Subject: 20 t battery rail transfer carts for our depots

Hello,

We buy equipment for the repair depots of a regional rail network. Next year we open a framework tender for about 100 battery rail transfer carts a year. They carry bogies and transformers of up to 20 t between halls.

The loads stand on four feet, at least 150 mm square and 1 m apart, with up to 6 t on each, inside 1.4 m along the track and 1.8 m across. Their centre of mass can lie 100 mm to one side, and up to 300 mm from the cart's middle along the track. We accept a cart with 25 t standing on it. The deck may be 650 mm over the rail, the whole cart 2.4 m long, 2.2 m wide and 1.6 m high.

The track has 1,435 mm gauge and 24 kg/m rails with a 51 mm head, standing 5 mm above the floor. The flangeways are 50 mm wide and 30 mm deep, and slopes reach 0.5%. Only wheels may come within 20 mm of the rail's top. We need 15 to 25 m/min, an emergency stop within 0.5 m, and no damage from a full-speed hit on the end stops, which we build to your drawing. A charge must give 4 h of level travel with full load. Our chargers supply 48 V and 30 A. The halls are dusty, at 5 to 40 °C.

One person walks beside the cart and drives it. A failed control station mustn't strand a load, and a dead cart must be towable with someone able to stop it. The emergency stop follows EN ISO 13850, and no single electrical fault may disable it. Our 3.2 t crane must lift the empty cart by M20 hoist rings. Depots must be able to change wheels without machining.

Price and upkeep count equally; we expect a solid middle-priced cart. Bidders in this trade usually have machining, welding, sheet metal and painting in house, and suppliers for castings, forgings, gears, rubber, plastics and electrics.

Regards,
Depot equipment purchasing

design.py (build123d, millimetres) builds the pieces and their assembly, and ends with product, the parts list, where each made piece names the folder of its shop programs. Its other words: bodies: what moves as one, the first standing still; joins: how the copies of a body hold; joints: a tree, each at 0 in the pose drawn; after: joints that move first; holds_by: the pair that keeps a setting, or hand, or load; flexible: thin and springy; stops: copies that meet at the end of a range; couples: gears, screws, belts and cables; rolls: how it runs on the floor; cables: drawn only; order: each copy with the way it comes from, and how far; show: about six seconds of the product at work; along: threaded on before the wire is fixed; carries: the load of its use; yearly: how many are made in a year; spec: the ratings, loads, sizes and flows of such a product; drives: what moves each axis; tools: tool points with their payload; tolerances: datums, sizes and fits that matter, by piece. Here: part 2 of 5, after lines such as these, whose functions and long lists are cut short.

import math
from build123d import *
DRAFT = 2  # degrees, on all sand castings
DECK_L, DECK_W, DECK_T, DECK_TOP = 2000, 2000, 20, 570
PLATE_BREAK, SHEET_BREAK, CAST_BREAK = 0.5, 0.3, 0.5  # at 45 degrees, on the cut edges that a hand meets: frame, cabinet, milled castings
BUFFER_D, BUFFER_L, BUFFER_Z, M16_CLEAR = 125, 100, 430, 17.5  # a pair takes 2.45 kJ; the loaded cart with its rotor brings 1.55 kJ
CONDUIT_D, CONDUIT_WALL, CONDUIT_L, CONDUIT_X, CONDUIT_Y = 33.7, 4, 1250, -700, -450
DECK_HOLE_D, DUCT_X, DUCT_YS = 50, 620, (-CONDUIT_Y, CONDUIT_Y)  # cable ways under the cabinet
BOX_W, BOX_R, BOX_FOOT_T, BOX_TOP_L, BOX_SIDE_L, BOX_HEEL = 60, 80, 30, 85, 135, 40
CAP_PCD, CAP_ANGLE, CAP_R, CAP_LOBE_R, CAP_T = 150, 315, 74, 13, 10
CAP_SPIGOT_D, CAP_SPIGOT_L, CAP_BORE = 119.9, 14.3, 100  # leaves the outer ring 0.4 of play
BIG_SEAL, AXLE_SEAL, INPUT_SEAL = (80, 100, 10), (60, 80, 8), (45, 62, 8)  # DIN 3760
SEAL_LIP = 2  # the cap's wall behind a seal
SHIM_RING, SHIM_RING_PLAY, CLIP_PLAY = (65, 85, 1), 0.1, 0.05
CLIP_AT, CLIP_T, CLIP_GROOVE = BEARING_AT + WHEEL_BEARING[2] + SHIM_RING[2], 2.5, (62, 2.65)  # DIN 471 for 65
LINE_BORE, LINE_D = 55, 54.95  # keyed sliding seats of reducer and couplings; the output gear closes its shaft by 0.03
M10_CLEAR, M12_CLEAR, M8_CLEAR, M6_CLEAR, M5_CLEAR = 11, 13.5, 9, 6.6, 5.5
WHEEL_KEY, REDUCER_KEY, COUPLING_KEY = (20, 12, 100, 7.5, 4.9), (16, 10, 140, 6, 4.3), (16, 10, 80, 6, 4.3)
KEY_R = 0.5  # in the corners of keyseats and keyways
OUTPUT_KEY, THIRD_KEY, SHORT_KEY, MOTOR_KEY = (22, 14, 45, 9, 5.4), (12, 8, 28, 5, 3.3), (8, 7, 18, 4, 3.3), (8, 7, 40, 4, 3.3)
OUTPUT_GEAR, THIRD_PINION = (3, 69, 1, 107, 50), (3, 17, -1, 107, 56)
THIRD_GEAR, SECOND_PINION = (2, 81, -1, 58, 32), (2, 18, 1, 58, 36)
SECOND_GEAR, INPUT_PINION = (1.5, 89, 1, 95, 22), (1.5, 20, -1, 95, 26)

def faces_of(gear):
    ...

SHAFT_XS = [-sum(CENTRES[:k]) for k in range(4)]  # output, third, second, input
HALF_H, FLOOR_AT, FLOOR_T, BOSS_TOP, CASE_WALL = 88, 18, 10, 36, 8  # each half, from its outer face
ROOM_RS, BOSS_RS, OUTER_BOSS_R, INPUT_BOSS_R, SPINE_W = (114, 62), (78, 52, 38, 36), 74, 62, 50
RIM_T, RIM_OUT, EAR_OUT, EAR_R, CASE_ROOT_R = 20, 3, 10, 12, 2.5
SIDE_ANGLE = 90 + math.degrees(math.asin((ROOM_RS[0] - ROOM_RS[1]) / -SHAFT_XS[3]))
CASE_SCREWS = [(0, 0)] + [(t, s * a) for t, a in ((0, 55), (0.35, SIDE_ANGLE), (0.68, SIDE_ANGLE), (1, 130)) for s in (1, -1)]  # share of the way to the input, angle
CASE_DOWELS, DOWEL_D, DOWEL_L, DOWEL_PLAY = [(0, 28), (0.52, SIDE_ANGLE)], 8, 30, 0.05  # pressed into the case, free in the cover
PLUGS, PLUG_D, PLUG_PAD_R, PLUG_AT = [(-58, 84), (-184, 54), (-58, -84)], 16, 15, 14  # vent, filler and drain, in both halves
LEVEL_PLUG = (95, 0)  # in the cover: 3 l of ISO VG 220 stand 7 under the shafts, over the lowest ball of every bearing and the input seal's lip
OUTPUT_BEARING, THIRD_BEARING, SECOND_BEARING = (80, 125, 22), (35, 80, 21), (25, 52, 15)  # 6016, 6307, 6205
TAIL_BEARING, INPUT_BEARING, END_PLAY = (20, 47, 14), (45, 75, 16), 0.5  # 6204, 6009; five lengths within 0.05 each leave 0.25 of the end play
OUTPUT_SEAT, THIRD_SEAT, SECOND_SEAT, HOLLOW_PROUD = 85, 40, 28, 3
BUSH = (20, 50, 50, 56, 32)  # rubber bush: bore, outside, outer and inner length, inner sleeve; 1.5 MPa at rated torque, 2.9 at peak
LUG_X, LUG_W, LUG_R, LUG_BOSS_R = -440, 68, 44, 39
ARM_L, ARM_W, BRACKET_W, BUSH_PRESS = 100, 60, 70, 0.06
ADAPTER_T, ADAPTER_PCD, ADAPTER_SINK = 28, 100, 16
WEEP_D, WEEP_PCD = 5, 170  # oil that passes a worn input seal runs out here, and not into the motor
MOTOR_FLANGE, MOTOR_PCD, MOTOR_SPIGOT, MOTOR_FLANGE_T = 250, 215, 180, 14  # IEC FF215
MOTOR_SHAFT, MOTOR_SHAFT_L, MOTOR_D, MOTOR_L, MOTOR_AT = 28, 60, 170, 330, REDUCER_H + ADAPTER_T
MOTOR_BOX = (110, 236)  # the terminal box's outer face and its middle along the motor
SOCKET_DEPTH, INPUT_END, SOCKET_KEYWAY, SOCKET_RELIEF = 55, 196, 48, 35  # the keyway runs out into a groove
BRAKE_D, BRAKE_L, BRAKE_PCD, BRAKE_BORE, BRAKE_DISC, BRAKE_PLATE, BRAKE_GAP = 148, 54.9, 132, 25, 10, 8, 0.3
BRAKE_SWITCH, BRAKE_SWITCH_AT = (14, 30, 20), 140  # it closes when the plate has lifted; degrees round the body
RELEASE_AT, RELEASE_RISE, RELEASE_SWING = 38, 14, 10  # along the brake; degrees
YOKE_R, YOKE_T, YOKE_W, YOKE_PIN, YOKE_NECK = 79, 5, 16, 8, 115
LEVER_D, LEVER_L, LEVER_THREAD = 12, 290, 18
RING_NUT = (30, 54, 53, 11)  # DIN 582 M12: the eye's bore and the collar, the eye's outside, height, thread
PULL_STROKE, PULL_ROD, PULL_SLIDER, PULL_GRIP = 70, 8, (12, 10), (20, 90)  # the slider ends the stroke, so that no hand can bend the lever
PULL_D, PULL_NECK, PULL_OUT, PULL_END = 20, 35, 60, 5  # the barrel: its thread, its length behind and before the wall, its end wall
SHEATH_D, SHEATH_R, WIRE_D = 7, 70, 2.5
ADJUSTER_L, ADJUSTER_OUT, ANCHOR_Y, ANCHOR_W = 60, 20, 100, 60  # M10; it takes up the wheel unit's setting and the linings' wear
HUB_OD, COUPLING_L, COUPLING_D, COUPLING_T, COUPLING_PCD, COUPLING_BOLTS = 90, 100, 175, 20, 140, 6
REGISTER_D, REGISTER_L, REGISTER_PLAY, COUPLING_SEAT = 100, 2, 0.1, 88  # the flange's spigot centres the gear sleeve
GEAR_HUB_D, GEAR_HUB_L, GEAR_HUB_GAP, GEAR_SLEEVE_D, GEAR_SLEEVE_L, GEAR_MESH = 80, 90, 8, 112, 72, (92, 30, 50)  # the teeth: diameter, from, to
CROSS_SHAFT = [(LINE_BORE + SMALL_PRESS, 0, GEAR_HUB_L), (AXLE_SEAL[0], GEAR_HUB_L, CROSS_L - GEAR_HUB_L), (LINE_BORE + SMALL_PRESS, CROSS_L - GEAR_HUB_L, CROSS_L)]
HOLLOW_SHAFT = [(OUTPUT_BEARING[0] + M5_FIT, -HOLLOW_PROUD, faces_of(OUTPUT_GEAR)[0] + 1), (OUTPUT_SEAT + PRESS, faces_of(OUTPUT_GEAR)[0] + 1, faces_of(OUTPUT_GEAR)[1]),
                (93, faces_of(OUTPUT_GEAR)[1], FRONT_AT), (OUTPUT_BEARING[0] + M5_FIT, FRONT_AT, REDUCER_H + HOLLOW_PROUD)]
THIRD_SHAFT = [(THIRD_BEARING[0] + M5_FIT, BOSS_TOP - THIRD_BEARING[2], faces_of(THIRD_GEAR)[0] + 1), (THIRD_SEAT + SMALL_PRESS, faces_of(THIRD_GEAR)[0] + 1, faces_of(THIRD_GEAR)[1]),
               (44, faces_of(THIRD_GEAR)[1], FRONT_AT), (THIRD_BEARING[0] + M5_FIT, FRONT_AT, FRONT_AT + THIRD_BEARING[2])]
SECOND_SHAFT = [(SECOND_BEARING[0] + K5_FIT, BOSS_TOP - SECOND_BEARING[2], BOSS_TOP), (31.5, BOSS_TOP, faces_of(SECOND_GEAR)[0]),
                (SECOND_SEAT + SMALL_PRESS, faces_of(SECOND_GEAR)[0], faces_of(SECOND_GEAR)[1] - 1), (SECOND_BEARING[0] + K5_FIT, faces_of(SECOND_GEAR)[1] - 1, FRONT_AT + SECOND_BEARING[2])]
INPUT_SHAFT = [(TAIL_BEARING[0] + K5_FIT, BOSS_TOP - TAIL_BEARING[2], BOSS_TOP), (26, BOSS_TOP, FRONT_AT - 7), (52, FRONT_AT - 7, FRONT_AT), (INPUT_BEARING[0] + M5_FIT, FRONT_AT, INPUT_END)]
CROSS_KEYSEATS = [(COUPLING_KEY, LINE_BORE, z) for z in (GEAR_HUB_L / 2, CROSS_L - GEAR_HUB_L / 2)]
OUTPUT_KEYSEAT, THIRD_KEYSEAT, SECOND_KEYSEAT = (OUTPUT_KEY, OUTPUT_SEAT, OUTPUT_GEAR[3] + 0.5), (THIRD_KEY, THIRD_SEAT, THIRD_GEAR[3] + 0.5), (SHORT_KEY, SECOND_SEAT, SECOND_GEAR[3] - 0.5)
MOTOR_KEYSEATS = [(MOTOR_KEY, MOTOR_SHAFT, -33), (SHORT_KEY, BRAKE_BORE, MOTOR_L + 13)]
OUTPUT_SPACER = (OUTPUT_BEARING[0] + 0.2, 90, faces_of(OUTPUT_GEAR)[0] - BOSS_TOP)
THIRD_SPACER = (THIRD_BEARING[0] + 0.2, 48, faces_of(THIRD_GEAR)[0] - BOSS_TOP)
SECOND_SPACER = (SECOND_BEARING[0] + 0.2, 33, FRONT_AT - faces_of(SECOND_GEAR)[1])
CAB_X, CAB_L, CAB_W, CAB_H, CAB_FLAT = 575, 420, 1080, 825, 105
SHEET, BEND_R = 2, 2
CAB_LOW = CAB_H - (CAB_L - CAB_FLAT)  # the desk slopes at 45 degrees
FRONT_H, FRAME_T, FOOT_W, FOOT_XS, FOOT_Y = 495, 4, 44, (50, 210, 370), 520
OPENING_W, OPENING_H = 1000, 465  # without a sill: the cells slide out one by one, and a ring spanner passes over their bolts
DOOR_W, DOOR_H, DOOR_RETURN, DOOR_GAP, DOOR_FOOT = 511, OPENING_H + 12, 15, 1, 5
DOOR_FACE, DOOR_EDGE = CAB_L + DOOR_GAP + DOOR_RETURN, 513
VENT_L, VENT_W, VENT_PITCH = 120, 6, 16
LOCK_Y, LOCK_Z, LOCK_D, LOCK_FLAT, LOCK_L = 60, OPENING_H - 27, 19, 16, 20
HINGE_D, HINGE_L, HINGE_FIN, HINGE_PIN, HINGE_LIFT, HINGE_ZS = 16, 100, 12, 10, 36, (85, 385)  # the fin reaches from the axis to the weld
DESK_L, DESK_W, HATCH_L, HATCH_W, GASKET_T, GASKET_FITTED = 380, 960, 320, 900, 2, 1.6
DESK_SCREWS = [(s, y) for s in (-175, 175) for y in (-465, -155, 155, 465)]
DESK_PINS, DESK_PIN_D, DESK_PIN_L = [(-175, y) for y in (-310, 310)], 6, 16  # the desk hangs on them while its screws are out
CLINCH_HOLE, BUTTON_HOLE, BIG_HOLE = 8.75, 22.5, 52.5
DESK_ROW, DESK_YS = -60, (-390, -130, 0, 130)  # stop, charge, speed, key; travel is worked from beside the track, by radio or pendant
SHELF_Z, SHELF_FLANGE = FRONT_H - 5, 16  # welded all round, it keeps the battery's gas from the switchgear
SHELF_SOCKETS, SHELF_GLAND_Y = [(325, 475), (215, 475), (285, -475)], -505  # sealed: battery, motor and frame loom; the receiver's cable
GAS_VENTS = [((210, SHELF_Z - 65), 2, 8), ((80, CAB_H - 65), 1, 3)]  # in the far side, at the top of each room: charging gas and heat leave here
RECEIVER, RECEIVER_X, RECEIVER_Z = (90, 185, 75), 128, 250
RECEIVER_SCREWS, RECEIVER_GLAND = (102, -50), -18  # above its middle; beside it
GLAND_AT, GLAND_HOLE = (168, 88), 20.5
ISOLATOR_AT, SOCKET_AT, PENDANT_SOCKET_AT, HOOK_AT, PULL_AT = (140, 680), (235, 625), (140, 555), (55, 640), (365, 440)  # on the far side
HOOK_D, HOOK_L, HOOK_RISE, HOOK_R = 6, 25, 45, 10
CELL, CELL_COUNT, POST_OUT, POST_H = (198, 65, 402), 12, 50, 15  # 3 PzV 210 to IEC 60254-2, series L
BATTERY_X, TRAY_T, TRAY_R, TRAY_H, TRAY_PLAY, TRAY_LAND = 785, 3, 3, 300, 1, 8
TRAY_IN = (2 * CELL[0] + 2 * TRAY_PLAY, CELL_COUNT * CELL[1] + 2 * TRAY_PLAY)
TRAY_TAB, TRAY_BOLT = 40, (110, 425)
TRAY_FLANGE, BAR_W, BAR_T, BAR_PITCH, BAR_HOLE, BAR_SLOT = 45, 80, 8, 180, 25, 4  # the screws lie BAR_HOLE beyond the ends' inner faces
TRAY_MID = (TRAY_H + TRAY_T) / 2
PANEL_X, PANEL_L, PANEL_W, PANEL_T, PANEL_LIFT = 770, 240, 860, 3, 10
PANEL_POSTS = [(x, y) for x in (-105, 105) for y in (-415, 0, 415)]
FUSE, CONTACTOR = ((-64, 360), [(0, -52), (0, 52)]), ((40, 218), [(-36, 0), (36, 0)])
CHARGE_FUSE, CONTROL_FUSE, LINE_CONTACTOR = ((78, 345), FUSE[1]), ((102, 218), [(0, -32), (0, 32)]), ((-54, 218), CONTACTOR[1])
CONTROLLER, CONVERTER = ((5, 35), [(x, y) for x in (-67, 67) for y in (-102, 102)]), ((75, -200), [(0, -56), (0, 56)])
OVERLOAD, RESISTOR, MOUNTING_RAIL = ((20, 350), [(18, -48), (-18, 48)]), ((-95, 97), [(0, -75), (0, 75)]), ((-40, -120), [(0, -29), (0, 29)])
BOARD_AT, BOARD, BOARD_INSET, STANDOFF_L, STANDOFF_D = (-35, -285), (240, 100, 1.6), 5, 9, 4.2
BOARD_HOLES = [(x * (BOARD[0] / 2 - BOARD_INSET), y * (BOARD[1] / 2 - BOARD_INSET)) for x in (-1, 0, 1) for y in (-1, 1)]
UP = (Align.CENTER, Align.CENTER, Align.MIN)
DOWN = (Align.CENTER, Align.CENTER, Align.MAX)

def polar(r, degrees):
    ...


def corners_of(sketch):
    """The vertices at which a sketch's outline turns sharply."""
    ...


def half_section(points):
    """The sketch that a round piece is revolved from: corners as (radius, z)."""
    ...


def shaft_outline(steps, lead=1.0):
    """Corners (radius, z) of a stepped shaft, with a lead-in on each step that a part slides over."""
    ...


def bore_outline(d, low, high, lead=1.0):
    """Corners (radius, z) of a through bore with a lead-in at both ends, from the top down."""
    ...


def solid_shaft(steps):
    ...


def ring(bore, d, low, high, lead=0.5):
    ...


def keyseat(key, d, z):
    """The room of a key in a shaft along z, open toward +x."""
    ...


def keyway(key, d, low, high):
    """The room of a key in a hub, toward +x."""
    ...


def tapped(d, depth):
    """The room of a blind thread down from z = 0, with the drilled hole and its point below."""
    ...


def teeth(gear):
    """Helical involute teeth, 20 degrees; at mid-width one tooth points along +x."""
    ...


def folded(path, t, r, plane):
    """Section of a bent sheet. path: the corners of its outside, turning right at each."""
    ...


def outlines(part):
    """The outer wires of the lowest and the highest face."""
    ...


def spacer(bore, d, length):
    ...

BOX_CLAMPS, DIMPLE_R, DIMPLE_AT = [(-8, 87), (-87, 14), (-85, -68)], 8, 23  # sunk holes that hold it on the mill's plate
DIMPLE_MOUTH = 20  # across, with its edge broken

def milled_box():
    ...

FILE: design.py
def make_bearing_box():
    with BuildPart() as box:
        add(milled_box())
        chamfer(outlines(box).edges(), CAST_BREAK)
        with Locations(*[Location((x, y, s * BOX_W / 2), (90 - 90 * s, 0, 0)) for x, y in BOX_CLAMPS for s in (1, -1)]):
            Cone(DIMPLE_R, DIMPLE_MOUTH / 2, DIMPLE_MOUTH / 2 - DIMPLE_R, align=DOWN, mode=Mode.SUBTRACT)
    return box.part


def cap_outline():
    with BuildSketch() as outline:
        Circle(CAP_R)
        with PolarLocations(CAP_PCD / 2, 3):
            Circle(CAP_LOBE_R)
        fillet(outline.vertices(), 10)
    return outline.sketch


def cap(inside):
    """A three-lobed cap that seats on z = 0. inside: the corners of its hollow, from the spigot's end."""
    with BuildPart() as lid:
        extrude(cap_outline(), amount=CAP_T, taper=DRAFT)
        revolve(half_section([(0, 0), (0, -CAP_SPIGOT_L), (CAP_SPIGOT_D / 2 - 1, -CAP_SPIGOT_L), (CAP_SPIGOT_D / 2, 1 - CAP_SPIGOT_L), (CAP_SPIGOT_D / 2, 0)]), Axis.Z)
        revolve(half_section([(0, -CAP_SPIGOT_L), *inside, (0, inside[-1][1])]), Axis.Z, mode=Mode.SUBTRACT)
        with PolarLocations(CAP_PCD / 2, 3):
            Hole(M10_CLEAR / 2)
    return lid.part


def stepped_bore(bores, mouth, lead=1):
    """Corners (radius, z) of a bore that narrows from its mouth, with a lead-in on each step that takes a part."""
    points, way = [], math.copysign(1, bores[0][1] - mouth)
    for d, end in bores:
        c = lead if abs(end - mouth) > 4 * lead else 0
        points += [(d / 2 + c, mouth), (d / 2, mouth + way * c)][c == 0:] + [(d / 2, end)]
        mouth = end
    return points


BLIND_CAP = [(CAP_BORE / 2, -CAP_SPIGOT_L), (CAP_BORE / 2 - 0.5, -6), (CAP_BORE / 2 - 3.5, -3)]  # stays as cast
SEAL_CAP = [(BIG_SEAL[1], CAP_T - SEAL_LIP), (BIG_SEAL[0] + 4, CAP_T)]
DRIVE_CAP = [(CAP_BORE, CAP_T - SEAL_LIP - AXLE_SEAL[2] - 2), (AXLE_SEAL[1], CAP_T - SEAL_LIP), (AXLE_SEAL[0] + 4, CAP_T)]


def make_blind_cap():
    return cap(BLIND_CAP)


def make_seal_cap():
    return cap(stepped_bore(SEAL_CAP, -CAP_SPIGOT_L))


def make_drive_cap():
    return cap(stepped_bore(DRIVE_CAP, -CAP_SPIGOT_L))


# ---------------------------------------------------------------- cross shaft and couplings


def make_cross_shaft():
    with BuildPart() as shaft:
        revolve(solid_shaft(CROSS_SHAFT), Axis.Z)
        add([keyseat(*seat) for seat in CROSS_KEYSEATS], mode=Mode.SUBTRACT)
    return shaft.part


COUPLING = [(REGISTER_D - REGISTER_PLAY, -REGISTER_L, 0), (COUPLING_D, 0, COUPLING_T), (HUB_OD, COUPLING_T, COUPLING_L)]
COUPLING_SCREW = COUPLING_L - COUPLING_SEAT / 2
COUPLING_HOLES = [polar(COUPLING_PCD / 2, 30 + 360 / COUPLING_BOLTS * k) for k in range(COUPLING_BOLTS)]


def make_flange_coupling():
    """The rigid half, on an axle; its joint face is z = 0."""
    with BuildPart() as half:
        revolve(half_section(shaft_outline(COUPLING) + bore_outline(LINE_BORE, -REGISTER_L, COUPLING_L, 0.5)), Axis.Z)
        add(keyway(COUPLING_KEY, LINE_BORE, -REGISTER_L, COUPLING_L), mode=Mode.SUBTRACT)
        with Locations(Location((0, 0, COUPLING_SCREW), (0, 90, 0))):
            Cylinder(5, HUB_OD, align=UP, mode=Mode.SUBTRACT)  # M10 set screw over the key
        with Locations(*COUPLING_HOLES):
            Hole(M12_CLEAR / 2)
    return half.part


# The bought flexible half: the hub's crowned teeth rock and slide in the sleeve's, in grease. Both rings of teeth are drawn plain
def make_gear_coupling_hub():
    (d, low, high), end = GEAR_MESH, GEAR_HUB_GAP + GEAR_HUB_L
    with BuildPart() as hub:
        revolve(half_section(shaft_outline([(GEAR_HUB_D, GEAR_HUB_GAP, low), (d, low, high), (GEAR_HUB_D, high, end)]) + bore_outline(LINE_BORE, GEAR_HUB_GAP, end)), Axis.Z)
        add(keyway(COUPLING_KEY, LINE_BORE, GEAR_HUB_GAP, end), mode=Mode.SUBTRACT)
    return hub.part


def make_gear_coupling_sleeve():
    """Unbolted, it slides back off the flange's spigot, and the cross shaft drops out."""
    d, low, high = GEAR_MESH
    inside = stepped_bore([(REGISTER_D, low - 2 * GEAR_HUB_GAP), (d, high + GEAR_HUB_GAP), (GEAR_HUB_D, GEAR_SLEEVE_L)], 0, 0.5)
    with BuildPart() as sleeve:
        revolve(half_section(shaft_outline([(COUPLING_D, 0, COUPLING_T), (GEAR_SLEEVE_D, COUPLING_T, GEAR_SLEEVE_L)]) + inside[::-1]), Axis.Z)
        with Locations(*COUPLING_HOLES):
            Hole(M12_CLEAR / 2)
    return sleeve.part


# ---------------------------------------------------------------- reducer


def ears(places, cover=False):
    """Points on the rim; the cover is turned over about x."""
    points = []
    for share, angle in places:
        x, y = polar(ROOM_RS[0] + share * (ROOM_RS[1] - ROOM_RS[0]) + CASE_WALL + EAR_OUT, -angle if cover else angle)
        points.append((x + share * SHAFT_XS[3], y))
    return points


def plugs_of(cover):
    return [(x, -y) for x, y in (*PLUGS, LEVEL_PLUG)] if cover else PLUGS


def case_outline(out):
    """The oil room's outline at the joint face, grown by out."""
    (big, small), x = [r + out for r in ROOM_RS], SHAFT_XS[3]
    a, b = polar(big, SIDE_ANGLE), Vector(x, 0) + polar(small, SIDE_ANGLE)
    with BuildSketch() as outline:
        with BuildLine():
            ThreePointArc((a[0], -a[1]), (big, 0), a)
            Line(a, b)
            ThreePointArc(b, (x - small, 0), (b.X, -b.Y))
            Line((b.X, -b.Y), (a[0], -a[1]))
        make_face()
    return outline.sketch


def boss_outline(radii):
    with BuildSketch() as outline:
        for x, r in zip(SHAFT_XS, radii):
            with Locations((x, 0)):
                Circle(r)
        Rectangle(-SHAFT_XS[3], SPINE_W, align=(Align.MAX, Align.CENTER))
        fillet(corners_of(outline), 3)
    return outline.sketch


def hanging(sketch, top, bottom):
    """A sketch drawn down from z = top, with draft."""
    with BuildPart() as body:
        extrude(sketch, amount=top - bottom, taper=DRAFT)
        mirror(about=Plane.XY.offset(top / 2), mode=Mode.REPLACE)
    return body.part


def roots(part, z):
    """The edges at which something rises from the flat face at height z."""
    return [edge for face in part.faces().filter_by(Plane.XY).filter_by_position(Axis.Z, z - 0.1, z + 0.1) for wire in face.inner_wires() for edge in wire.edges()]


def case_body(cover, stock=0):
    """The outside of one half of the reducer's housing; its outer face is z = 0, its joint face z = HALF_H."""
    top, rim, slope = HALF_H + stock, HALF_H - RIM_T, math.tan(math.radians(DRAFT))
    with BuildSketch() as flange:
        add(case_outline(CASE_WALL + RIM_OUT + slope * stock))
        with Locations(*ears(CASE_SCREWS + CASE_DOWELS, cover)):
            Circle(EAR_R + slope * stock)
        if not cover:
            with Locations(((LUG_X + SHAFT_XS[3]) / 2, 0)):
                SlotCenterToCenter(SHAFT_XS[3] - LUG_X, LUG_W + 2 * slope * stock)
            with Locations((LUG_X, 0)):
                Circle(LUG_R + slope * stock)
        fillet(corners_of(flange), 5)
    radii = (OUTER_BOSS_R, *BOSS_RS[1:3], INPUT_BOSS_R if cover else BOSS_RS[3])
    with BuildPart() as half:
        add(hanging(case_outline(CASE_WALL + slope * stock), top, FLOOR_AT))
        fillet(half.edges().group_by(Axis.Z)[0], 5)
        add(hanging(flange.sketch, top, rim))
        add(hanging(boss_outline(radii), FLOOR_AT + 1, -stock))
        with Locations(*[(x, y, PLUG_AT - stock) for x, y in plugs_of(cover)]):
            Cone(PLUG_PAD_R - slope * stock, PLUG_PAD_R + slope * (FLOOR_AT + 6 - PLUG_AT), FLOOR_AT + 6 - PLUG_AT + stock, align=UP)
        if not cover:
            with Locations((LUG_X, 0, HALF_H - BUSH[2])):
                Cone(LUG_BOSS_R - slope * (BUSH[2] - RIM_T + 1), LUG_BOSS_R, BUSH[2] - RIM_T + 1, align=UP)
        for z in (rim, FLOOR_AT):
            fillet(roots(half, z), CASE_ROOT_R)
    return half.part


def oil_room(cover, stock=0):
    top, floor = HALF_H + stock, FLOOR_AT + FLOOR_T
    with BuildPart() as room:
        add(hanging(case_outline(stock * math.tan(math.radians(DRAFT))), top, floor))
        fillet(room.edges().group_by(Axis.Z)[0], 5)
        extrude(Pos(0, 0, floor - 1) * boss_outline(BOSS_RS[:3] + (48 if cover else BOSS_RS[3],)), amount=BOSS_TOP - floor + 1, taper=DRAFT, mode=Mode.SUBTRACT)
        fillet(roots(room, floor), CASE_ROOT_R)
    return room.part


def case_bores(cover):
    """For each shaft, its bores from inside: (diameter, down to z). A relief keeps the shoulder off the inner ring."""
    bores = []
    for bearing in (OUTPUT_BEARING, THIRD_BEARING, SECOND_BEARING, TAIL_BEARING):
        floor = BOSS_TOP - bearing[2] - END_PLAY * cover
        bores.append([(bearing[1], floor), (bearing[1] - 8, floor - 2)])
    bores[0][1] = (BIG_SEAL[1], 0)
    if cover:
        bores[3] = [(INPUT_BEARING[1], 0)]
    return bores


ADAPTER_SCREWS = [polar(ADAPTER_PCD / 2, 45 + 90 * k) for k in range(4)]
MOTOR_BOLTS = [polar(MOTOR_PCD / 2, 45 + 90 * k) for k in range(4)]
WEEP_HOLES = [polar(WEEP_PCD / 2, 90 * k) for k in range(4)]  # one is lowest, whichever way round the adapter goes on
ADAPTER_TAP = 20


def case_half(cover):
    with BuildPart() as half:
        add(case_body(cover))
        chamfer(outlines(half).edges(), CAST_BREAK)
        add(oil_room(cover), mode=Mode.SUBTRACT)
        for x, bores in zip(SHAFT_XS, case_bores(cover)):
            points = [(bores[0][0] / 2 + 1, BOSS_TOP + 1), *stepped_bore(bores, BOSS_TOP)]
            revolve(Pos(x, 0, 0) * half_section([(0, BOSS_TOP + 1), *points, (0, bores[-1][1])]), Axis((x, 0, 0), (0, 0, 1)), mode=Mode.SUBTRACT)
        with Locations(*[(x, y, HALF_H) for x, y in ears(CASE_SCREWS, cover)]):
            Cylinder((M8_CLEAR if cover else 8) / 2, RIM_T, align=DOWN, mode=Mode.SUBTRACT)
        with Locations(*[(x, y, HALF_H) for x, y in ears(CASE_DOWELS, cover)]):
            Cylinder((DOWEL_D + DOWEL_PLAY * cover) / 2, RIM_T, align=DOWN, mode=Mode.SUBTRACT)
        with Locations(*plugs_of(cover)):
            Cylinder(PLUG_D / 2, FLOOR_AT + FLOOR_T, align=UP, mode=Mode.SUBTRACT)  # M16 x 1.5
    return half.part


def make_reducer_case():
    with BuildPart() as case:
        add(case_half(False))
        with Locations((LUG_X, 0)):
            Hole(BUSH[1] / 2)
    return case.part


def make_reducer_cover():
    with BuildPart() as cover:
        add(case_half(True))
        with Locations(*[Location((SHAFT_XS[3] + x, y, 0), (180, 0, 0)) for x, y in ADAPTER_SCREWS]):
            add(tapped(10, ADAPTER_TAP), mode=Mode.SUBTRACT)
    return cover.part


ADAPTER_SPIGOT = BOSS_TOP - INPUT_BEARING[2] - END_PLAY
ADAPTER = [(INPUT_BEARING[1] - 0.05, -ADAPTER_SPIGOT, 0), (MOTOR_FLANGE, 0, ADAPTER_T)]
ADAPTER_RECESS, ADAPTER_SEAL = [(MOTOR_SPIGOT, ADAPTER_T - 5)], [(INPUT_SEAL[1], -8), (INPUT_SEAL[0] + 5, ADAPTER_T - 5)]


def make_motor_adapter():
    """Takes an IEC FF215 flange, and holds the input bearing and its seal."""
    with BuildPart() as adapter:
        inside = stepped_bore(ADAPTER_RECESS, ADAPTER_T) + stepped_bore(ADAPTER_SEAL, -ADAPTER_SPIGOT)[::-1]
        revolve(half_section(shaft_outline(ADAPTER) + inside), Axis.Z)
        with Locations(*[(x, y, ADAPTER_T) for x, y in ADAPTER_SCREWS]):
            CounterBoreHole(M10_CLEAR / 2, 9, ADAPTER_SINK)
        with Locations(*MOTOR_BOLTS):
            Hole(6)
        with Locations(*WEEP_HOLES):
            Hole(WEEP_D / 2)
    return adapter.part


def gear_wheel(gear, bore, key, turn=0):
    low, high = faces_of(gear)
    with BuildPart() as wheel:
        add(teeth(gear), rotation=(0, 0, turn))
        revolve(half_section([(0, high), *bore_outline(bore, low, high, 0.5), (0, low)]), Axis.Z, mode=Mode.SUBTRACT)
        add(keyway(key, bore, low, high), mode=Mode.SUBTRACT)
    return wheel.part


def make_output_gear():
    return gear_wheel(OUTPUT_GEAR, OUTPUT_SEAT, OUTPUT_KEY, 180)


def make_third_gear():
    return gear_wheel(THIRD_GEAR, THIRD_SEAT, THIRD_KEY)


def make_second_gear():
    return gear_wheel(SECOND_GEAR, SECOND_SEAT, SHORT_KEY)


def make_hollow_shaft():
    low, high = HOLLOW_SHAFT[0][1], HOLLOW_SHAFT[-1][2]
    with BuildPart() as shaft:
        revolve(half_section(shaft_outline(HOLLOW_SHAFT) + bore_outline(LINE_BORE, low, high, 0.5)), Axis.Z)
        add(keyway(REDUCER_KEY, LINE_BORE, low, high), mode=Mode.SUBTRACT)
        add(keyseat(*OUTPUT_KEYSEAT), rotation=(0, 0, 180), mode=Mode.SUBTRACT)  # opposite the inner keyway
    return shaft.part


def pinion_shaft(steps, pinion, seat):
    with BuildPart() as shaft:
        revolve(solid_shaft(steps), Axis.Z)
        add(keyseat(*seat), mode=Mode.SUBTRACT)
        add(teeth(pinion))
    return shaft.part


def make_third_shaft():
    return pinion_shaft(THIRD_SHAFT, THIRD_PINION, THIRD_KEYSEAT)


def make_second_shaft():
    return pinion_shaft(SECOND_SHAFT, SECOND_PINION, SECOND_KEYSEAT)


INPUT_SOCKET = [(MOTOR_SHAFT, INPUT_END - SOCKET_DEPTH)]


def make_input_shaft():
    with BuildPart() as shaft:
        revolve(half_section([(0, INPUT_SHAFT[0][1]), *shaft_outline(INPUT_SHAFT), *stepped_bore(INPUT_SOCKET, INPUT_END, 0.5), (0, INPUT_END - SOCKET_DEPTH)]), Axis.Z)
        with Locations((0, 0, INPUT_END - SOCKET_DEPTH)):
            Cylinder(SOCKET_RELIEF / 2, SOCKET_DEPTH - SOCKET_KEYWAY, align=UP, mode=Mode.SUBTRACT)
        add(keyway(MOTOR_KEY, MOTOR_SHAFT, INPUT_END - SOCKET_KEYWAY, INPUT_END), mode=Mode.SUBTRACT)
        add(teeth(INPUT_PINION))
    return shaft.part


def make_output_spacer():
    return spacer(*OUTPUT_SPACER)


def make_third_spacer():
    return spacer(*THIRD_SPACER)


def make_second_spacer():
    return spacer(*SECOND_SPACER)


# ---------------------------------------------------------------- cabinet


HOOD_PATH = [(0, 0), (0, CAB_H), (CAB_FLAT, CAB_H), (CAB_L, CAB_LOW), (CAB_L, FRONT_H)]
SLOPE = Location(((CAB_FLAT + CAB_L) / 2, 0, (CAB_H + CAB_LOW) / 2), (0, 45, 0))  # x runs down the desk


def bent_hood():
    with BuildPart() as hood:
        extrude(folded(HOOD_PATH, SHEET, BEND_R, Plane.XZ), amount=CAB_W / 2, both=True)
        with BuildSketch(Plane(SLOPE)):
            RectangleRounded(HATCH_L, HATCH_W, 10)
            with Locations(*DESK_SCREWS):
                Circle(CLINCH_HOLE / 2)
            with Locations(*DESK_PINS):
                Circle(DESK_PIN_D / 2)
        extrude(amount=-SHEET, mode=Mode.SUBTRACT)
    return hood.part


def make_cabinet_hood():
    with BuildPart() as hood:
        add(bent_hood())
        for y in (-CAB_W / 2, CAB_W / 2):
            outside = Wire.make_polygon([(x, y, z) for x, z in HOOD_PATH], close=False)
            chamfer([edge for edge in hood.edges() if all(outside.distance_to(end) < 0.01 for end in edge.vertices())], SHEET_BREAK)
        hatch = hood.faces().filter_by(Plane(SLOPE)).sort_by(SLOPE.z_axis)[-1].inner_wires().sort_by(SortBy.LENGTH)[-1]
        chamfer(hatch.edges(), SHEET_BREAK)
    return hood.part


def side_outline(near):
    """A side wall, inside the hood, with its cut-outs; it starts above the foot's bend."""
    mitre, foot = SHEET * math.tan(math.radians(22.5)), SHEET + BEND_R
    with BuildSketch() as outline:
        Polygon((SHEET, foot), (CAB_L - SHEET, foot), (CAB_L - SHEET, CAB_LOW - mitre), (CAB_FLAT - mitre, CAB_H - SHEET), (SHEET, CAB_H - SHEET), align=None)
        fillet([v for v in outline.vertices() if v.Y > foot + 1], BEND_R)
        if near:
            with Locations(*[(RECEIVER_X, RECEIVER_Z + up) for up in RECEIVER_SCREWS]):
                Circle(M6_CLEAR / 2, mode=Mode.SUBTRACT)
            with Locations(GLAND_AT):
                Circle(GLAND_HOLE / 2, mode=Mode.SUBTRACT)
        else:
            with Locations(ISOLATOR_AT, SOCKET_AT):
                Circle(BIG_HOLE / 2, mode=Mode.SUBTRACT)
            with Locations(PENDANT_SOCKET_AT):
                Circle(BUTTON_HOLE / 2, mode=Mode.SUBTRACT)
            with Locations(PULL_AT):
                Circle(GLAND_HOLE / 2, mode=Mode.SUBTRACT)
            for at, across, high in GAS_VENTS:
                with Locations(at):
                    with GridLocations(VENT_L + 20, VENT_PITCH, across, high):
                        SlotOverall(VENT_L, VENT_W, mode=Mode.SUBTRACT)
    return outline.sketch


def cabinet_side(near):
    """Drawn with its outer face on y = 0."""
    inward, bend = 1 if near else -1, SHEET + BEND_R
    foot = Plane(origin=(CAB_L / 2, 0, 0), x_dir=(0, inward, 0), z_dir=(inward, 0, 0))
    with BuildPart() as side:
        extrude(Plane.XZ * side_outline(near), amount=SHEET, dir=(0, inward, 0))
        extrude(folded([(FOOT_W, 0), (0, 0), (0, bend + 1)], SHEET, BEND_R, foot), amount=CAB_L / 2 - SHEET, both=True)
        with Locations(*[(x, inward * (CAB_W / 2 - FOOT_Y), 0) for x in FOOT_XS]):
            Cylinder(M12_CLEAR / 2, SHEET, align=UP, mode=Mode.SUBTRACT)
        with Locations((CAB_L, 0, 0)):  # room for the door frame
            Box(2 * FRAME_T, 2 * FOOT_W, FRONT_H, align=UP, mode=Mode.SUBTRACT)
    return side.part


def make_near_side():
    return cabinet_side(True)


def make_far_side():
    with BuildPart() as side:
        add(cabinet_side(False))
        vents = side.faces().sort_by(Axis.Y)[-1].inner_wires().group_by(SortBy.LENGTH)[-1]
        chamfer(vents.edges(), SHEET_BREAK)
    return side.part


def make_door_frame():
    with BuildPart() as frame:
        with BuildSketch():
            Rectangle(CAB_W, FRONT_H, align=(Align.CENTER, Align.MIN))
            RectangleRounded(OPENING_W, 2 * OPENING_H, 5, mode=Mode.SUBTRACT)
        extrude(amount=FRAME_T)
        chamfer(outlines(frame).edges().filter_by_position(Axis.Y, 1, FRONT_H - 1), SHEET_BREAK)  # the opening and both sides
    return frame.part


SHELF_PATH = [(SHEET, SHEET - SHELF_FLANGE), (SHEET, SHEET), (CAB_L - FRAME_T, SHEET), (CAB_L - FRAME_T, SHEET - SHELF_FLANGE)]
SHELF_GLAND = (GLAND_AT[0], SHELF_GLAND_Y)
SHELF_POSTS = [(PANEL_X - CAB_X + x, y) for x, y in PANEL_POSTS]


def make_shelf():
    with BuildPart() as shelf:
        extrude(folded(SHELF_PATH, SHEET, BEND_R, Plane.XZ), amount=CAB_W / 2 - SHEET, both=True)
        with Locations(*SHELF_SOCKETS):
            Hole(BIG_HOLE / 2)
        with Locations(SHELF_GLAND):
            Hole(GLAND_HOLE / 2)
        with Locations(*SHELF_POSTS):
            Hole(CLINCH_HOLE / 2)
    return shelf.part


def door_cutouts(side):
    """Vents and the lock's hole, seen from outside, from the door's middle."""
    with BuildSketch() as holes:
        with Locations((side * (LOCK_Y - DOOR_EDGE + DOOR_W / 2), LOCK_Z - DOOR_FOOT - DOOR_H / 2)):
            Circle(LOCK_D / 2 + 0.15)
            Rectangle(LOCK_FLAT + 0.3, 2 * LOCK_D, mode=Mode.INTERSECT)
        with Locations((0, -DOOR_H / 4)):
            with GridLocations(VENT_L + 20, VENT_PITCH, 2, 6):
                SlotOverall(VENT_L, VENT_W)
    return holes.sketch


def bent_door(side):
    """A shallow pan with its face on z = 0."""
    bend = SHEET + BEND_R
    with BuildPart() as pan:
        for w, length, plane in ((DOOR_W / 2, DOOR_H / 2, Plane.XZ), (DOOR_H / 2, DOOR_W / 2, Plane.YZ)):
            extrude(folded([(-w, -DOOR_RETURN), (-w, 0), (w, 0), (w, -DOOR_RETURN)], SHEET, BEND_R, plane), amount=length - bend - 1, both=True)
        extrude(door_cutouts(side), amount=-SHEET, mode=Mode.SUBTRACT)
    return pan.part


def door(side):
    with BuildPart() as pan:
        add(bent_door(side))
        rims, vents = pan.faces().group_by(Axis.Z)[0], pan.faces().sort_by(Axis.Z)[-1].inner_wires().group_by(SortBy.LENGTH)[-1]
        chamfer(rims.edges() + vents.edges(), SHEET_BREAK)
    return pan.part


def make_near_door():
    return door(-1)


def make_far_door():
    return door(1)


def make_desk_panel():
    with BuildPart() as desk:
        with BuildSketch():
            RectangleRounded(DESK_L, DESK_W, 10)
            with Locations(*DESK_SCREWS, *DESK_PINS):
                Circle(M6_CLEAR / 2, mode=Mode.SUBTRACT)
            for k, y in enumerate(DESK_YS):
                with Locations((DESK_ROW, y)):
                    Circle((BIG_HOLE if k == 1 else BUTTON_HOLE) / 2, mode=Mode.SUBTRACT)
        extrude(amount=SHEET)
        chamfer(outlines(desk).edges(), SHEET_BREAK)
    return desk.part


def make_desk_gasket():
    with BuildPart() as gasket:
        with BuildSketch():
            RectangleRounded(DESK_L, DESK_W, 10)
            RectangleRounded(HATCH_L, HATCH_W, 10, mode=Mode.SUBTRACT)
            with Locations(*DESK_SCREWS):
                Circle(WASHER[6][1] / 2 + 0.5, mode=Mode.SUBTRACT)  # for the washers that stop the squeeze at 20%
            with Locations(*DESK_PINS):
                Circle(M6_CLEAR / 2, mode=Mode.SUBTRACT)
        extrude(amount=GASKET_T)
    return gasket.part


def make_pendant_hook():
    """Stands on the wall at z = 0; y is up."""
    out, up = polar(HOOK_L, HOOK_RISE)
    with BuildPart() as hook:
        with BuildLine(Plane.YZ):
            FilletPolyline((0, 0), (0, HOOK_L), (up, HOOK_L + out), radius=HOOK_R)
        with BuildSketch():
            Circle(HOOK_D / 2)
        sweep()
    return hook.part


# ---------------------------------------------------------------- battery and switchgear


TRAY_WALL = TRAY_IN[0] / 2 + TRAY_R  # inner face; the cells stand clear of the bends


def make_battery_tray():
    """Floor and back wall of the rack in which the cells stand packed."""
    x = TRAY_WALL + TRAY_T
    with BuildPart() as tray:
        extrude(folded([(x, 0), (-x, 0), (-x, TRAY_H)], TRAY_T, TRAY_R, Plane.XZ), amount=TRAY_IN[1] / 2 + TRAY_T + TRAY_LAND, both=True)
        with BuildSketch():  # tabs for its bolts
            with Locations((TRAY_BOLT[0], 0)):
                RectangleRounded(TRAY_TAB, 2 * TRAY_BOLT[1] + TRAY_TAB, 5)
                with GridLocations(0, 2 * TRAY_BOLT[1], 1, 2):
                    Circle(M12_CLEAR / 2, mode=Mode.SUBTRACT)
        extrude(amount=TRAY_T)
    return tray.part


def make_tray_end():
    """Drawn about its mid-height, with its inner face on y = 0; turned over, it is the other end."""
    front = CELL[0]
    with BuildPart() as end:
        extrude(folded([(front, TRAY_FLANGE), (front, 0), (-TRAY_WALL, 0)], TRAY_T, TRAY_R, Plane.XY), amount=TRAY_H - TRAY_MID, both=True)
        fillet(end.edges().filter_by(Axis.Y).group_by(Axis.X)[0], TRAY_R + 1)
        with BuildSketch(Plane.YZ.offset(front)):
            with Locations((BAR_HOLE, BAR_PITCH / 2), (BAR_HOLE, -BAR_PITCH / 2)):
                Circle(M8_CLEAR / 2)
        extrude(amount=-TRAY_T, mode=Mode.SUBTRACT)
    return end.part


def make_battery_bar():
    with BuildPart() as bar:
        with BuildSketch():
            RectangleRounded(TRAY_IN[1] + 2 * TRAY_FLANGE, BAR_W, 5)
            with GridLocations(TRAY_IN[1] + 2 * BAR_HOLE, 0, 2, 1):
                SlotCenterToCenter(BAR_SLOT, M8_CLEAR, mode=Mode.SUBTRACT)
        extrude(amount=BAR_T)
    return bar.part


DEVICE_SCREWS = [(at[0] + x, at[1] + y) for at, holes in (FUSE, CHARGE_FUSE, CONTROL_FUSE, LINE_CONTACTOR, CONTACTOR, RESISTOR, OVERLOAD, CONTROLLER, CONVERTER) for x, y in holes]
RAIL_SCREWS = [(MOUNTING_RAIL[0][0] + x, MOUNTING_RAIL[0][1] + y) for x, y in MOUNTING_RAIL[1]]
STANDOFFS = [(BOARD_AT[0] - y, BOARD_AT[1] + x) for x, y in BOARD_HOLES]


def make_control_panel():
    with BuildPart() as panel:
        with BuildSketch():
            RectangleRounded(PANEL_L, PANEL_W, 5)
            for places, d in ((PANEL_POSTS, M6_CLEAR), (DEVICE_SCREWS + RAIL_SCREWS, 5), (STANDOFFS, STANDOFF_D)):
                with Locations(*places):
                    Circle(d / 2, mode=Mode.SUBTRACT)
        extrude(amount=PANEL_T)
    return panel.part


def make_relay_board():
    with BuildPart() as board:
        with BuildSketch():
            Rectangle(*BOARD[:2])
            with Locations(*BOARD_HOLES):
                Circle(1.6, mode=Mode.SUBTRACT)
        extrude(amount=BOARD[2])
    return board.part


# ---------------------------------------------------------------- bought: fasteners, bearings, seals


HEXAGON = {5: (8, 3.5, 4.7), 6: (10, 4, 5.2), 10: (16, 6.4, 8.4), 12: (18, 7.5, 10.8), 16: (24, 10, 14.8), 20: (30, 12.5, 18)}  # across flats, head, nut
WASHER = {5: (5.3, 10, 1), 6: (6.4, 12, 1.6), 10: (10.5, 20, 2), 12: (13, 24, 2.5), 16: (17, 30, 3), 20: (21, 37, 3)}  # ISO 7089


def hexagon(flats, height):
    with BuildPart() as prism:
        with BuildSketch():
            RegularPolygon(flats / 2, 6, major_radius=False)
        extrude(amount=height)
        revolve(half_section([(0, 0), (flats, 0), (flats, height / 100), (flats * 0.58, height - flats * 0.05), (flats * 0.49, height), (0, height)]), Axis.Z, mode=Mode.INTERSECT)
    return prism.part


def make_rod(d, length):
    with BuildPart() as rod:
        Cylinder(d / 2, length, align=DOWN)
        chamfer(rod.edges().group_by(Axis.Z)[0], min(0.6, d * 0.12))
    return rod.part


def make_hex_bolt(d, length):
    with BuildPart() as bolt:
        add(hexagon(*HEXAGON[d][:2]))
        add(make_rod(d, length))
    return bolt.part


def socket_screw(d, length, head_d, head_h, edge):
    with BuildPart() as screw:
        Cylinder(head_d / 2, head_h, align=UP)
        chamfer(screw.edges().group_by(Axis.Z)[-1], edge)
        with BuildSketch(Plane.XY.offset(head_h)):
            RegularPolygon(0.35 * d, 6, major_radius=False)
        extrude(amount=-0.55 * head_h, mode=Mode.SUBTRACT)
        add(make_rod(d, length))
    return screw.part


def make_cap_screw(d, length):
    return socket_screw(d, length, {3: 5.5, 5: 8.5, 6: 10, 8: 13, 10: 16}[d], d, d / 10)


def make_button_screw(d, length):
    return socket_screw(d, length, 1.75 * d, 0.55 * d, 0.4 * d)


def make_set_screw(d, length):
    with BuildPart() as screw:
        add(make_rod(d, length))
        with BuildSketch():
            RegularPolygon(d / 4, 6, major_radius=False)
        extrude(amount=-0.4 * length, mode=Mode.SUBTRACT)
    return screw.part


def make_nut(d, flats=None, height=None):
    with BuildPart() as nut:
        add(hexagon(flats or HEXAGON[d][0], height or HEXAGON[d][2]))
        Hole(d / 2)
    return nut.part


def make_lock_nut(d):
    """ISO 7040."""
    flats, _, high = HEXAGON[d]
    with BuildPart() as nut:
        add(hexagon(flats, high))
        with Locations((0, 0, high)):
            Cone(0.47 * flats, 0.4 * flats, 0.3 * d, align=UP)
        Hole(d / 2)
    return nut.part


def make_washer(bore, d, t):
    with BuildPart() as washer:
        Cylinder(d / 2, t, align=UP)
        Hole(bore / 2)
    return washer.part


def make_dowel():
    with BuildPart() as pin:
        Cylinder(DOWEL_D / 2, DOWEL_L, align=UP)
        chamfer(pin.edges().filter_by(GeomType.CIRCLE), 0.8)
    return pin.part


def make_clinch_nut():
    with BuildPart() as nut:
        Cylinder(5.5, 4, align=UP)
        Cylinder(CLINCH_HOLE / 2, 0.9, align=DOWN)
        Hole(3)
    return nut.part


def make_clinch_stud():
    with BuildPart() as pin:
        Cylinder(DESK_PIN_D / 2, DESK_PIN_L, align=UP)
        chamfer(pin.edges().group_by(Axis.Z)[-1], 0.6)
    return pin.part

def make_key(key):
    with BuildPart() as bar:
        with BuildSketch():
            SlotOverall(key[2], key[0])
        extrude(amount=key[1])
        chamfer(bar.edges().group_by(Axis.Z)[0] + bar.edges().group_by(Axis.Z)[-1], KEY_R + 0.1)
    return bar.part


def make_circlip():
    inner = CLIP_GROOVE[0] / 2
    with BuildPart() as clip:
        with BuildSketch():
            with Locations((0, 1.3)):
                Circle(inner + 5)
            with Locations((-6.5, -inner - 3), (6.5, -inner - 3)):
                Circle(4)
                Circle(1.5, mode=Mode.SUBTRACT)
            Circle(inner, mode=Mode.SUBTRACT)
            Rectangle(6, 2 * inner, align=(Align.CENTER, Align.MAX), mode=Mode.SUBTRACT)
        extrude(amount=CLIP_T)
    return clip.part


def make_shim_ring():
    """The rings of a pack, 0.1 to 1 thick with the thickest at the circlip, are drawn as one"""
    return make_washer(SHIM_RING[0] + SHIM_RING_PLAY, *SHIM_RING[1:])


def race_d(bearing):
    return bearing[0] + 0.32 * (bearing[1] - bearing[0])


def ball_path(bearing, play):
    bore, d, width = bearing
    with BuildPart() as path:
        with Locations((0, 0, width / 2)):
            Torus((bore + d) / 4, 0.14 * (d - bore) + play)
    return path.part


def make_inner_ring(bearing):
    bore, _, width = bearing
    with BuildPart() as inner:
        revolve(half_section([(race_d(bearing) / 2, 0), (race_d(bearing) / 2, width), *bore_outline(bore, 0, width)]), Axis.Z)
        add(ball_path(bearing, 0.05), mode=Mode.SUBTRACT)
    return inner.part


def make_outer_ring(bearing):
    """With its balls or rollers and cage, which lie back from both faces."""
    _, d, width = bearing
    near, far = race_d(bearing) / 2 + 0.05, (d - 0.3 * (d - bearing[0])) / 2
    with BuildPart() as outer:
        revolve(half_section([(near, 1.5), (far, 1.5), (far, 0), *shaft_outline([(d, 0, width)]), (far, width), (far, width - 1.5), (near, width - 1.5)]), Axis.Z)
        add(ball_path(bearing, 0))
    return outer.part


def make_shaft_seal(seal):
    """The air side lies on z = 0."""
    r, h, w = seal[0] / 2, (seal[1] - seal[0]) / 2, seal[2]
    case = [(0.93, 0), (1, 0.1), (1, 0.9), (0.93, 1), (0.76, 1), (0.72, 0.95), (0.72, 0.28)]
    lip = [(0.3, 0.28), (0.25, 0.42), (0.36, 0.6), (0.36, 0.88), (0.3, 0.95), (0.23, 0.95), (0, 0.72), (0.205, 0.28), (0.22, 0)]
    with BuildPart() as rubber:
        revolve(half_section([(r + a * h, b * w) for a, b in case] + [(r + a * w, b * w) for a, b in lip]), Axis.Z)
    return rubber.part


def make_grease_nipple():
    with BuildPart() as nipple:
        add(make_rod(10, 5.5))
        add(hexagon(11, 3))
        revolve(half_section([(0, 3), (3, 3), (2.45, 4.4), (2.45, 5.8), (3.25, 6.8), (3.25, 7.9), (1.6, 10.5), (0, 10.5)]), Axis.Z)
    return nipple.part


def make_oil_plug(height=3):
    with BuildPart() as plug:
        add(make_rod(PLUG_D, 12))
        Cylinder(11, height, align=UP)
        with BuildSketch(Plane.XY.offset(height)):
            RegularPolygon(4, 6, major_radius=False)
        extrude(amount=-7.5, mode=Mode.SUBTRACT)
    return plug.part


def make_breather():
    return make_oil_plug(16)


def make_rubber_bush():
    bore, d, outer, inner, sleeve = BUSH
    with BuildPart() as bush:
        Cylinder((d + BUSH_PRESS) / 2, outer)
        Cylinder(sleeve / 2, inner)
        Hole(bore / 2 + 0.1)
    return bush.part


def make_buffer():
    with BuildPart() as buffer:
        Cylinder(BUFFER_D / 2, BUFFER_L, align=UP)
        fillet(buffer.edges().group_by(Axis.Z)[-1], 8)
        for k in (1, 2, 3):
            with Locations((0, 0, k * BUFFER_L / 4)):
                Torus(BUFFER_D / 2, 2.5, mode=Mode.SUBTRACT)
        add(make_rod(16, 42))
    return buffer.part


# ---------------------------------------------------------------- bought: motor and brake


BRAKE_SCREWS = [polar(BRAKE_PCD / 2, 60 + 120 * k) for k in range(3)]
ARMATURE_D, ARMATURE, COMMUTATOR = 110, (60, 200), (225, 275)


def make_motor_stator():
    """The flange's face lies on z = 0, the shaft points to -z."""
    r, shield = MOTOR_D / 2, 26
    with BuildPart() as stator:
        revolve(half_section([(15.05, -4), (MOTOR_SPIGOT / 2 - 0.5, -4), (MOTOR_SPIGOT / 2 - 0.02, -3.5), (MOTOR_SPIGOT / 2 - 0.02, 0), (MOTOR_FLANGE / 2, 0), (MOTOR_FLANGE / 2, MOTOR_FLANGE_T),
                              (r, MOTOR_FLANGE_T), (r, COMMUTATOR[0] - 10), (r + 2, COMMUTATOR[0] - 10), (r + 2, COMMUTATOR[1] + 10), (r, COMMUTATOR[1] + 10), (r, MOTOR_L - 4), (r - 4, MOTOR_L),
                              (15.05, MOTOR_L), (15.05, MOTOR_L - shield), (r - 10, MOTOR_L - shield), (r - 10, shield), (15.05, shield)]), Axis.Z)
        with BuildSketch(Plane.XY.offset(ARMATURE[0])):  # four magnet poles
            with PolarLocations(r - 20, 4, 45):
                Rectangle(30, 56)
            Circle(r - 5, mode=Mode.INTERSECT)
            Circle(ARMATURE_D / 2 + 1, mode=Mode.SUBTRACT)
        extrude(amount=ARMATURE[1] - ARMATURE[0])
        with BuildSketch(Plane.YZ.offset(r - 9)):  # terminal box
            with Locations((0, MOTOR_BOX[1])):
                RectangleRounded(64, 80, 6)
        extrude(amount=MOTOR_BOX[0] - r + 9)
        with Locations(*MOTOR_BOLTS):
            Hole(7.25)
        with Locations(*[(x, y, MOTOR_L) for x, y in BRAKE_SCREWS]):
            Cylinder(3, 16, align=DOWN, mode=Mode.SUBTRACT)
    return stator.part


def make_motor_rotor():
    steps = [(MOTOR_SHAFT - 0.03, -MOTOR_SHAFT_L, -4), (30, -4, 26.2), (38, 26.2, ARMATURE[0] - 20), (ARMATURE_D - 14, ARMATURE[0] - 20, ARMATURE[0]), (ARMATURE_D, *ARMATURE),
             (ARMATURE_D - 14, ARMATURE[1], COMMUTATOR[0]), (75, *COMMUTATOR), (38, COMMUTATOR[1], MOTOR_L - 26.2), (30, MOTOR_L - 26.2, MOTOR_L), (BRAKE_BORE, MOTOR_L, MOTOR_L + 30)]
    with BuildPart() as rotor:
        revolve(solid_shaft(steps), Axis.Z)
        add([keyseat(*seat) for seat in MOTOR_KEYSEATS], mode=Mode.SUBTRACT)
    return rotor.part


def make_brake_body():
    low = BRAKE_DISC + BRAKE_PLATE + BRAKE_GAP
    with BuildPart() as body:
        revolve(ring(43, BRAKE_D, low, BRAKE_L, 1), Axis.Z)
        with Locations(*BRAKE_SCREWS):
            Cylinder(5.5, low + 1, align=UP)
            Hole(3.2)
        with Locations(Location((*polar(BRAKE_D / 2 - 2, BRAKE_SWITCH_AT), low + 2), (0, 0, BRAKE_SWITCH_AT))):
            Box(*BRAKE_SWITCH, align=(Align.MIN, Align.CENTER, Align.MIN))
        with Locations(Location((0, 0, RELEASE_AT), (0, 0, RELEASE_RISE))):
            with Locations(*[Location((0, s * BRAKE_D / 2, 0), (90 * s, 0, 0)) for s in (1, -1)]):
                Cylinder(YOKE_PIN / 2 + 0.1, 2 * YOKE_PIN + 2, mode=Mode.SUBTRACT)
    return body.part


def make_brake_yoke():
    """Rocks about y on two pins, and draws the plate off the disc by two bolts inside the body, which aren't drawn"""
    with BuildPart() as yoke:
        with BuildSketch():
            Circle(YOKE_R + YOKE_T)
            Circle(YOKE_R, mode=Mode.SUBTRACT)
            with Locations((-YOKE_W / 2, 0)):
                Rectangle(2 * YOKE_R, 3 * YOKE_R, align=(Align.MIN, Align.CENTER), mode=Mode.INTERSECT)
        extrude(amount=YOKE_W / 2, both=True)
        with Locations(*[Location((0, s * (YOKE_R + 1), 0), (90 * s, 0, 0)) for s in (1, -1)]):
            Cylinder(YOKE_PIN / 2, YOKE_R + 1 - BRAKE_D / 2 + YOKE_PIN, align=UP)
        with Locations(Location((YOKE_NECK, 0, 0), (0, 90, 0))):
            Cylinder(LEVER_D - 1, YOKE_NECK - YOKE_R - 1, align=DOWN)
            Cylinder(LEVER_D / 2, LEVER_THREAD + 4, align=DOWN, mode=Mode.SUBTRACT)
    return yoke.part


def make_ring_nut():
    """Its collar stands on z = 0."""
    bore, d, high, tapped_l = RING_NUT
    with BuildPart() as nut:
        Cylinder(bore / 2, tapped_l, align=UP)
        with BuildLine(Plane.XZ) as bow:
            CenterArc((0, high - d / 2), (bore + d) / 4, -68, 316)
        with BuildSketch(Plane(bow.line @ 0, z_dir=bow.line % 0)):
            Circle((d - bore) / 4)
        sweep()
        Cylinder(LEVER_D / 2, tapped_l + 2, align=UP, mode=Mode.SUBTRACT)
    return nut.part


PULL_HOME = PULL_OUT - PULL_END - PULL_STROKE - PULL_SLIDER[1]  # where the slider rests


def make_release_barrel():
    """The wall's outer face is z = 0."""
    with BuildPart() as barrel:
        add(make_rod(PULL_D, PULL_NECK))
        add(hexagon(27, 6))
        Cylinder(PULL_D / 2 - 1, PULL_OUT, align=UP)
        with Locations((0, 0, PULL_HOME)):
            Cylinder(PULL_SLIDER[0] / 2 + 0.1, PULL_STROKE + PULL_SLIDER[1], align=UP, mode=Mode.SUBTRACT)
            Cylinder(PULL_ROD / 2 + 0.1, PULL_OUT - PULL_HOME, align=UP, mode=Mode.SUBTRACT)
        Hole(WIRE_D / 2 + 0.5)
    return barrel.part


def make_release_handle():
    d, span = PULL_GRIP
    with BuildPart() as handle:
        with Locations(Location((0, 0, PULL_OUT + d), (90, 0, 0))):
            Cylinder(d / 2, span)
        fillet(handle.edges().filter_by(GeomType.CIRCLE), d / 4)
        with Locations((0, 0, PULL_HOME)):
            Cylinder(PULL_SLIDER[0] / 2, PULL_SLIDER[1], align=UP)
            Cylinder(PULL_ROD / 2, PULL_OUT + d - PULL_HOME, align=UP)
    return handle.part


def make_sheath_adjuster():
    """The sheath ends on z = 0."""
    with BuildPart() as sleeve:
        add(make_rod(10, ADJUSTER_L))
        Hole(WIRE_D / 2 + 0.5)
    return sleeve.part


def make_brake_plate():
    with BuildPart() as plate:
        revolve(ring(43, BRAKE_D - 1, BRAKE_DISC, BRAKE_DISC + BRAKE_PLATE), Axis.Z)
        with Locations(*BRAKE_SCREWS):
            Hole(5.7)
    return plate.part


def make_brake_disc():
    with BuildPart() as disc:
        Cylinder(BRAKE_PCD / 2 - 6.5, BRAKE_DISC, align=UP)
        Cylinder(21, 25, align=UP)
        Hole(BRAKE_BORE / 2)
        add(keyway(SHORT_KEY, BRAKE_BORE, 0, 25), mode=Mode.SUBTRACT)
    return disc.part


# ---------------------------------------------------------------- bought: cabinet fittings


def make_hinge_half(lower):
    """Half of a weld-on drop hinge along z; the joint is z = 0, and the fin points to -x."""
    with BuildPart() as half:
        with BuildSketch():
            Circle(HINGE_D / 2)
            Polygon(polar(HINGE_D / 2, 125), (-HINGE_FIN, 1.5), (-HINGE_FIN, -1.5), polar(HINGE_D / 2, -125), align=None)
        extrude(amount=-HINGE_L / 2 if lower else HINGE_L / 2)
        if lower:
            Cylinder(HINGE_PIN / 2, HINGE_LIFT, align=UP)
        else:
            Cylinder(HINGE_PIN / 2 + 0.1, HINGE_LIFT + 1, align=UP, mode=Mode.SUBTRACT)
    return half.part


def make_lock_barrel():
    """The door's face is z = 0; the cam points to +x."""
    with BuildPart() as barrel:
        Cylinder(LOCK_D / 2, LOCK_L, align=DOWN)
        Box(LOCK_D, LOCK_FLAT, 2 * LOCK_L, mode=Mode.INTERSECT)
        Cylinder(11.5, 2.5, align=UP)
        chamfer(barrel.edges().group_by(Axis.Z)[-1], 1)
        Hole(6.55)
    return barrel.part


def make_lock_plug():
    with BuildPart() as plug:
        with Locations((0, 0, 2.5)):
            Cylinder(6.5, LOCK_L + 2.7, align=DOWN)
            Box(2.3, 7.8, 30, mode=Mode.SUBTRACT)
        with BuildSketch(Plane.XY.offset(-LOCK_L - 0.2)):
            with Locations((13.5, 0)):
                SlotOverall(43, 15)
        extrude(amount=-2)
    return plug.part


def edge_bush(hole, length):
    """Keeps cables off a cut edge; its collar lies on z = 0."""
    with BuildPart() as bush:
        Cylinder(hole / 2 + 0.4, length, align=DOWN)  # the rubber is squeezed in the hole
        Cylinder(hole / 2 + 4, 3, align=UP)
        Hole(hole / 2 - 3)
        chamfer(bush.edges().group_by(Axis.Z)[0] + bush.edges().group_by(Axis.Z)[-1], 0.8)
    return bush.part


def make_deck_bush():
    return edge_bush(DECK_HOLE_D, DECK_T + 2)


def make_conduit_bush():
    return edge_bush(CONDUIT_D - 2 * CONDUIT_WALL, 15)


def make_cable_gland():
    with BuildPart() as gland:
        add(hexagon(24, 6))
        Cylinder(10, 9, align=DOWN)
        Cylinder(10.5, 22, align=UP)
        fillet(gland.edges().group_by(Axis.Z)[-1], 4)
        Hole(4.1)
    return gland.part
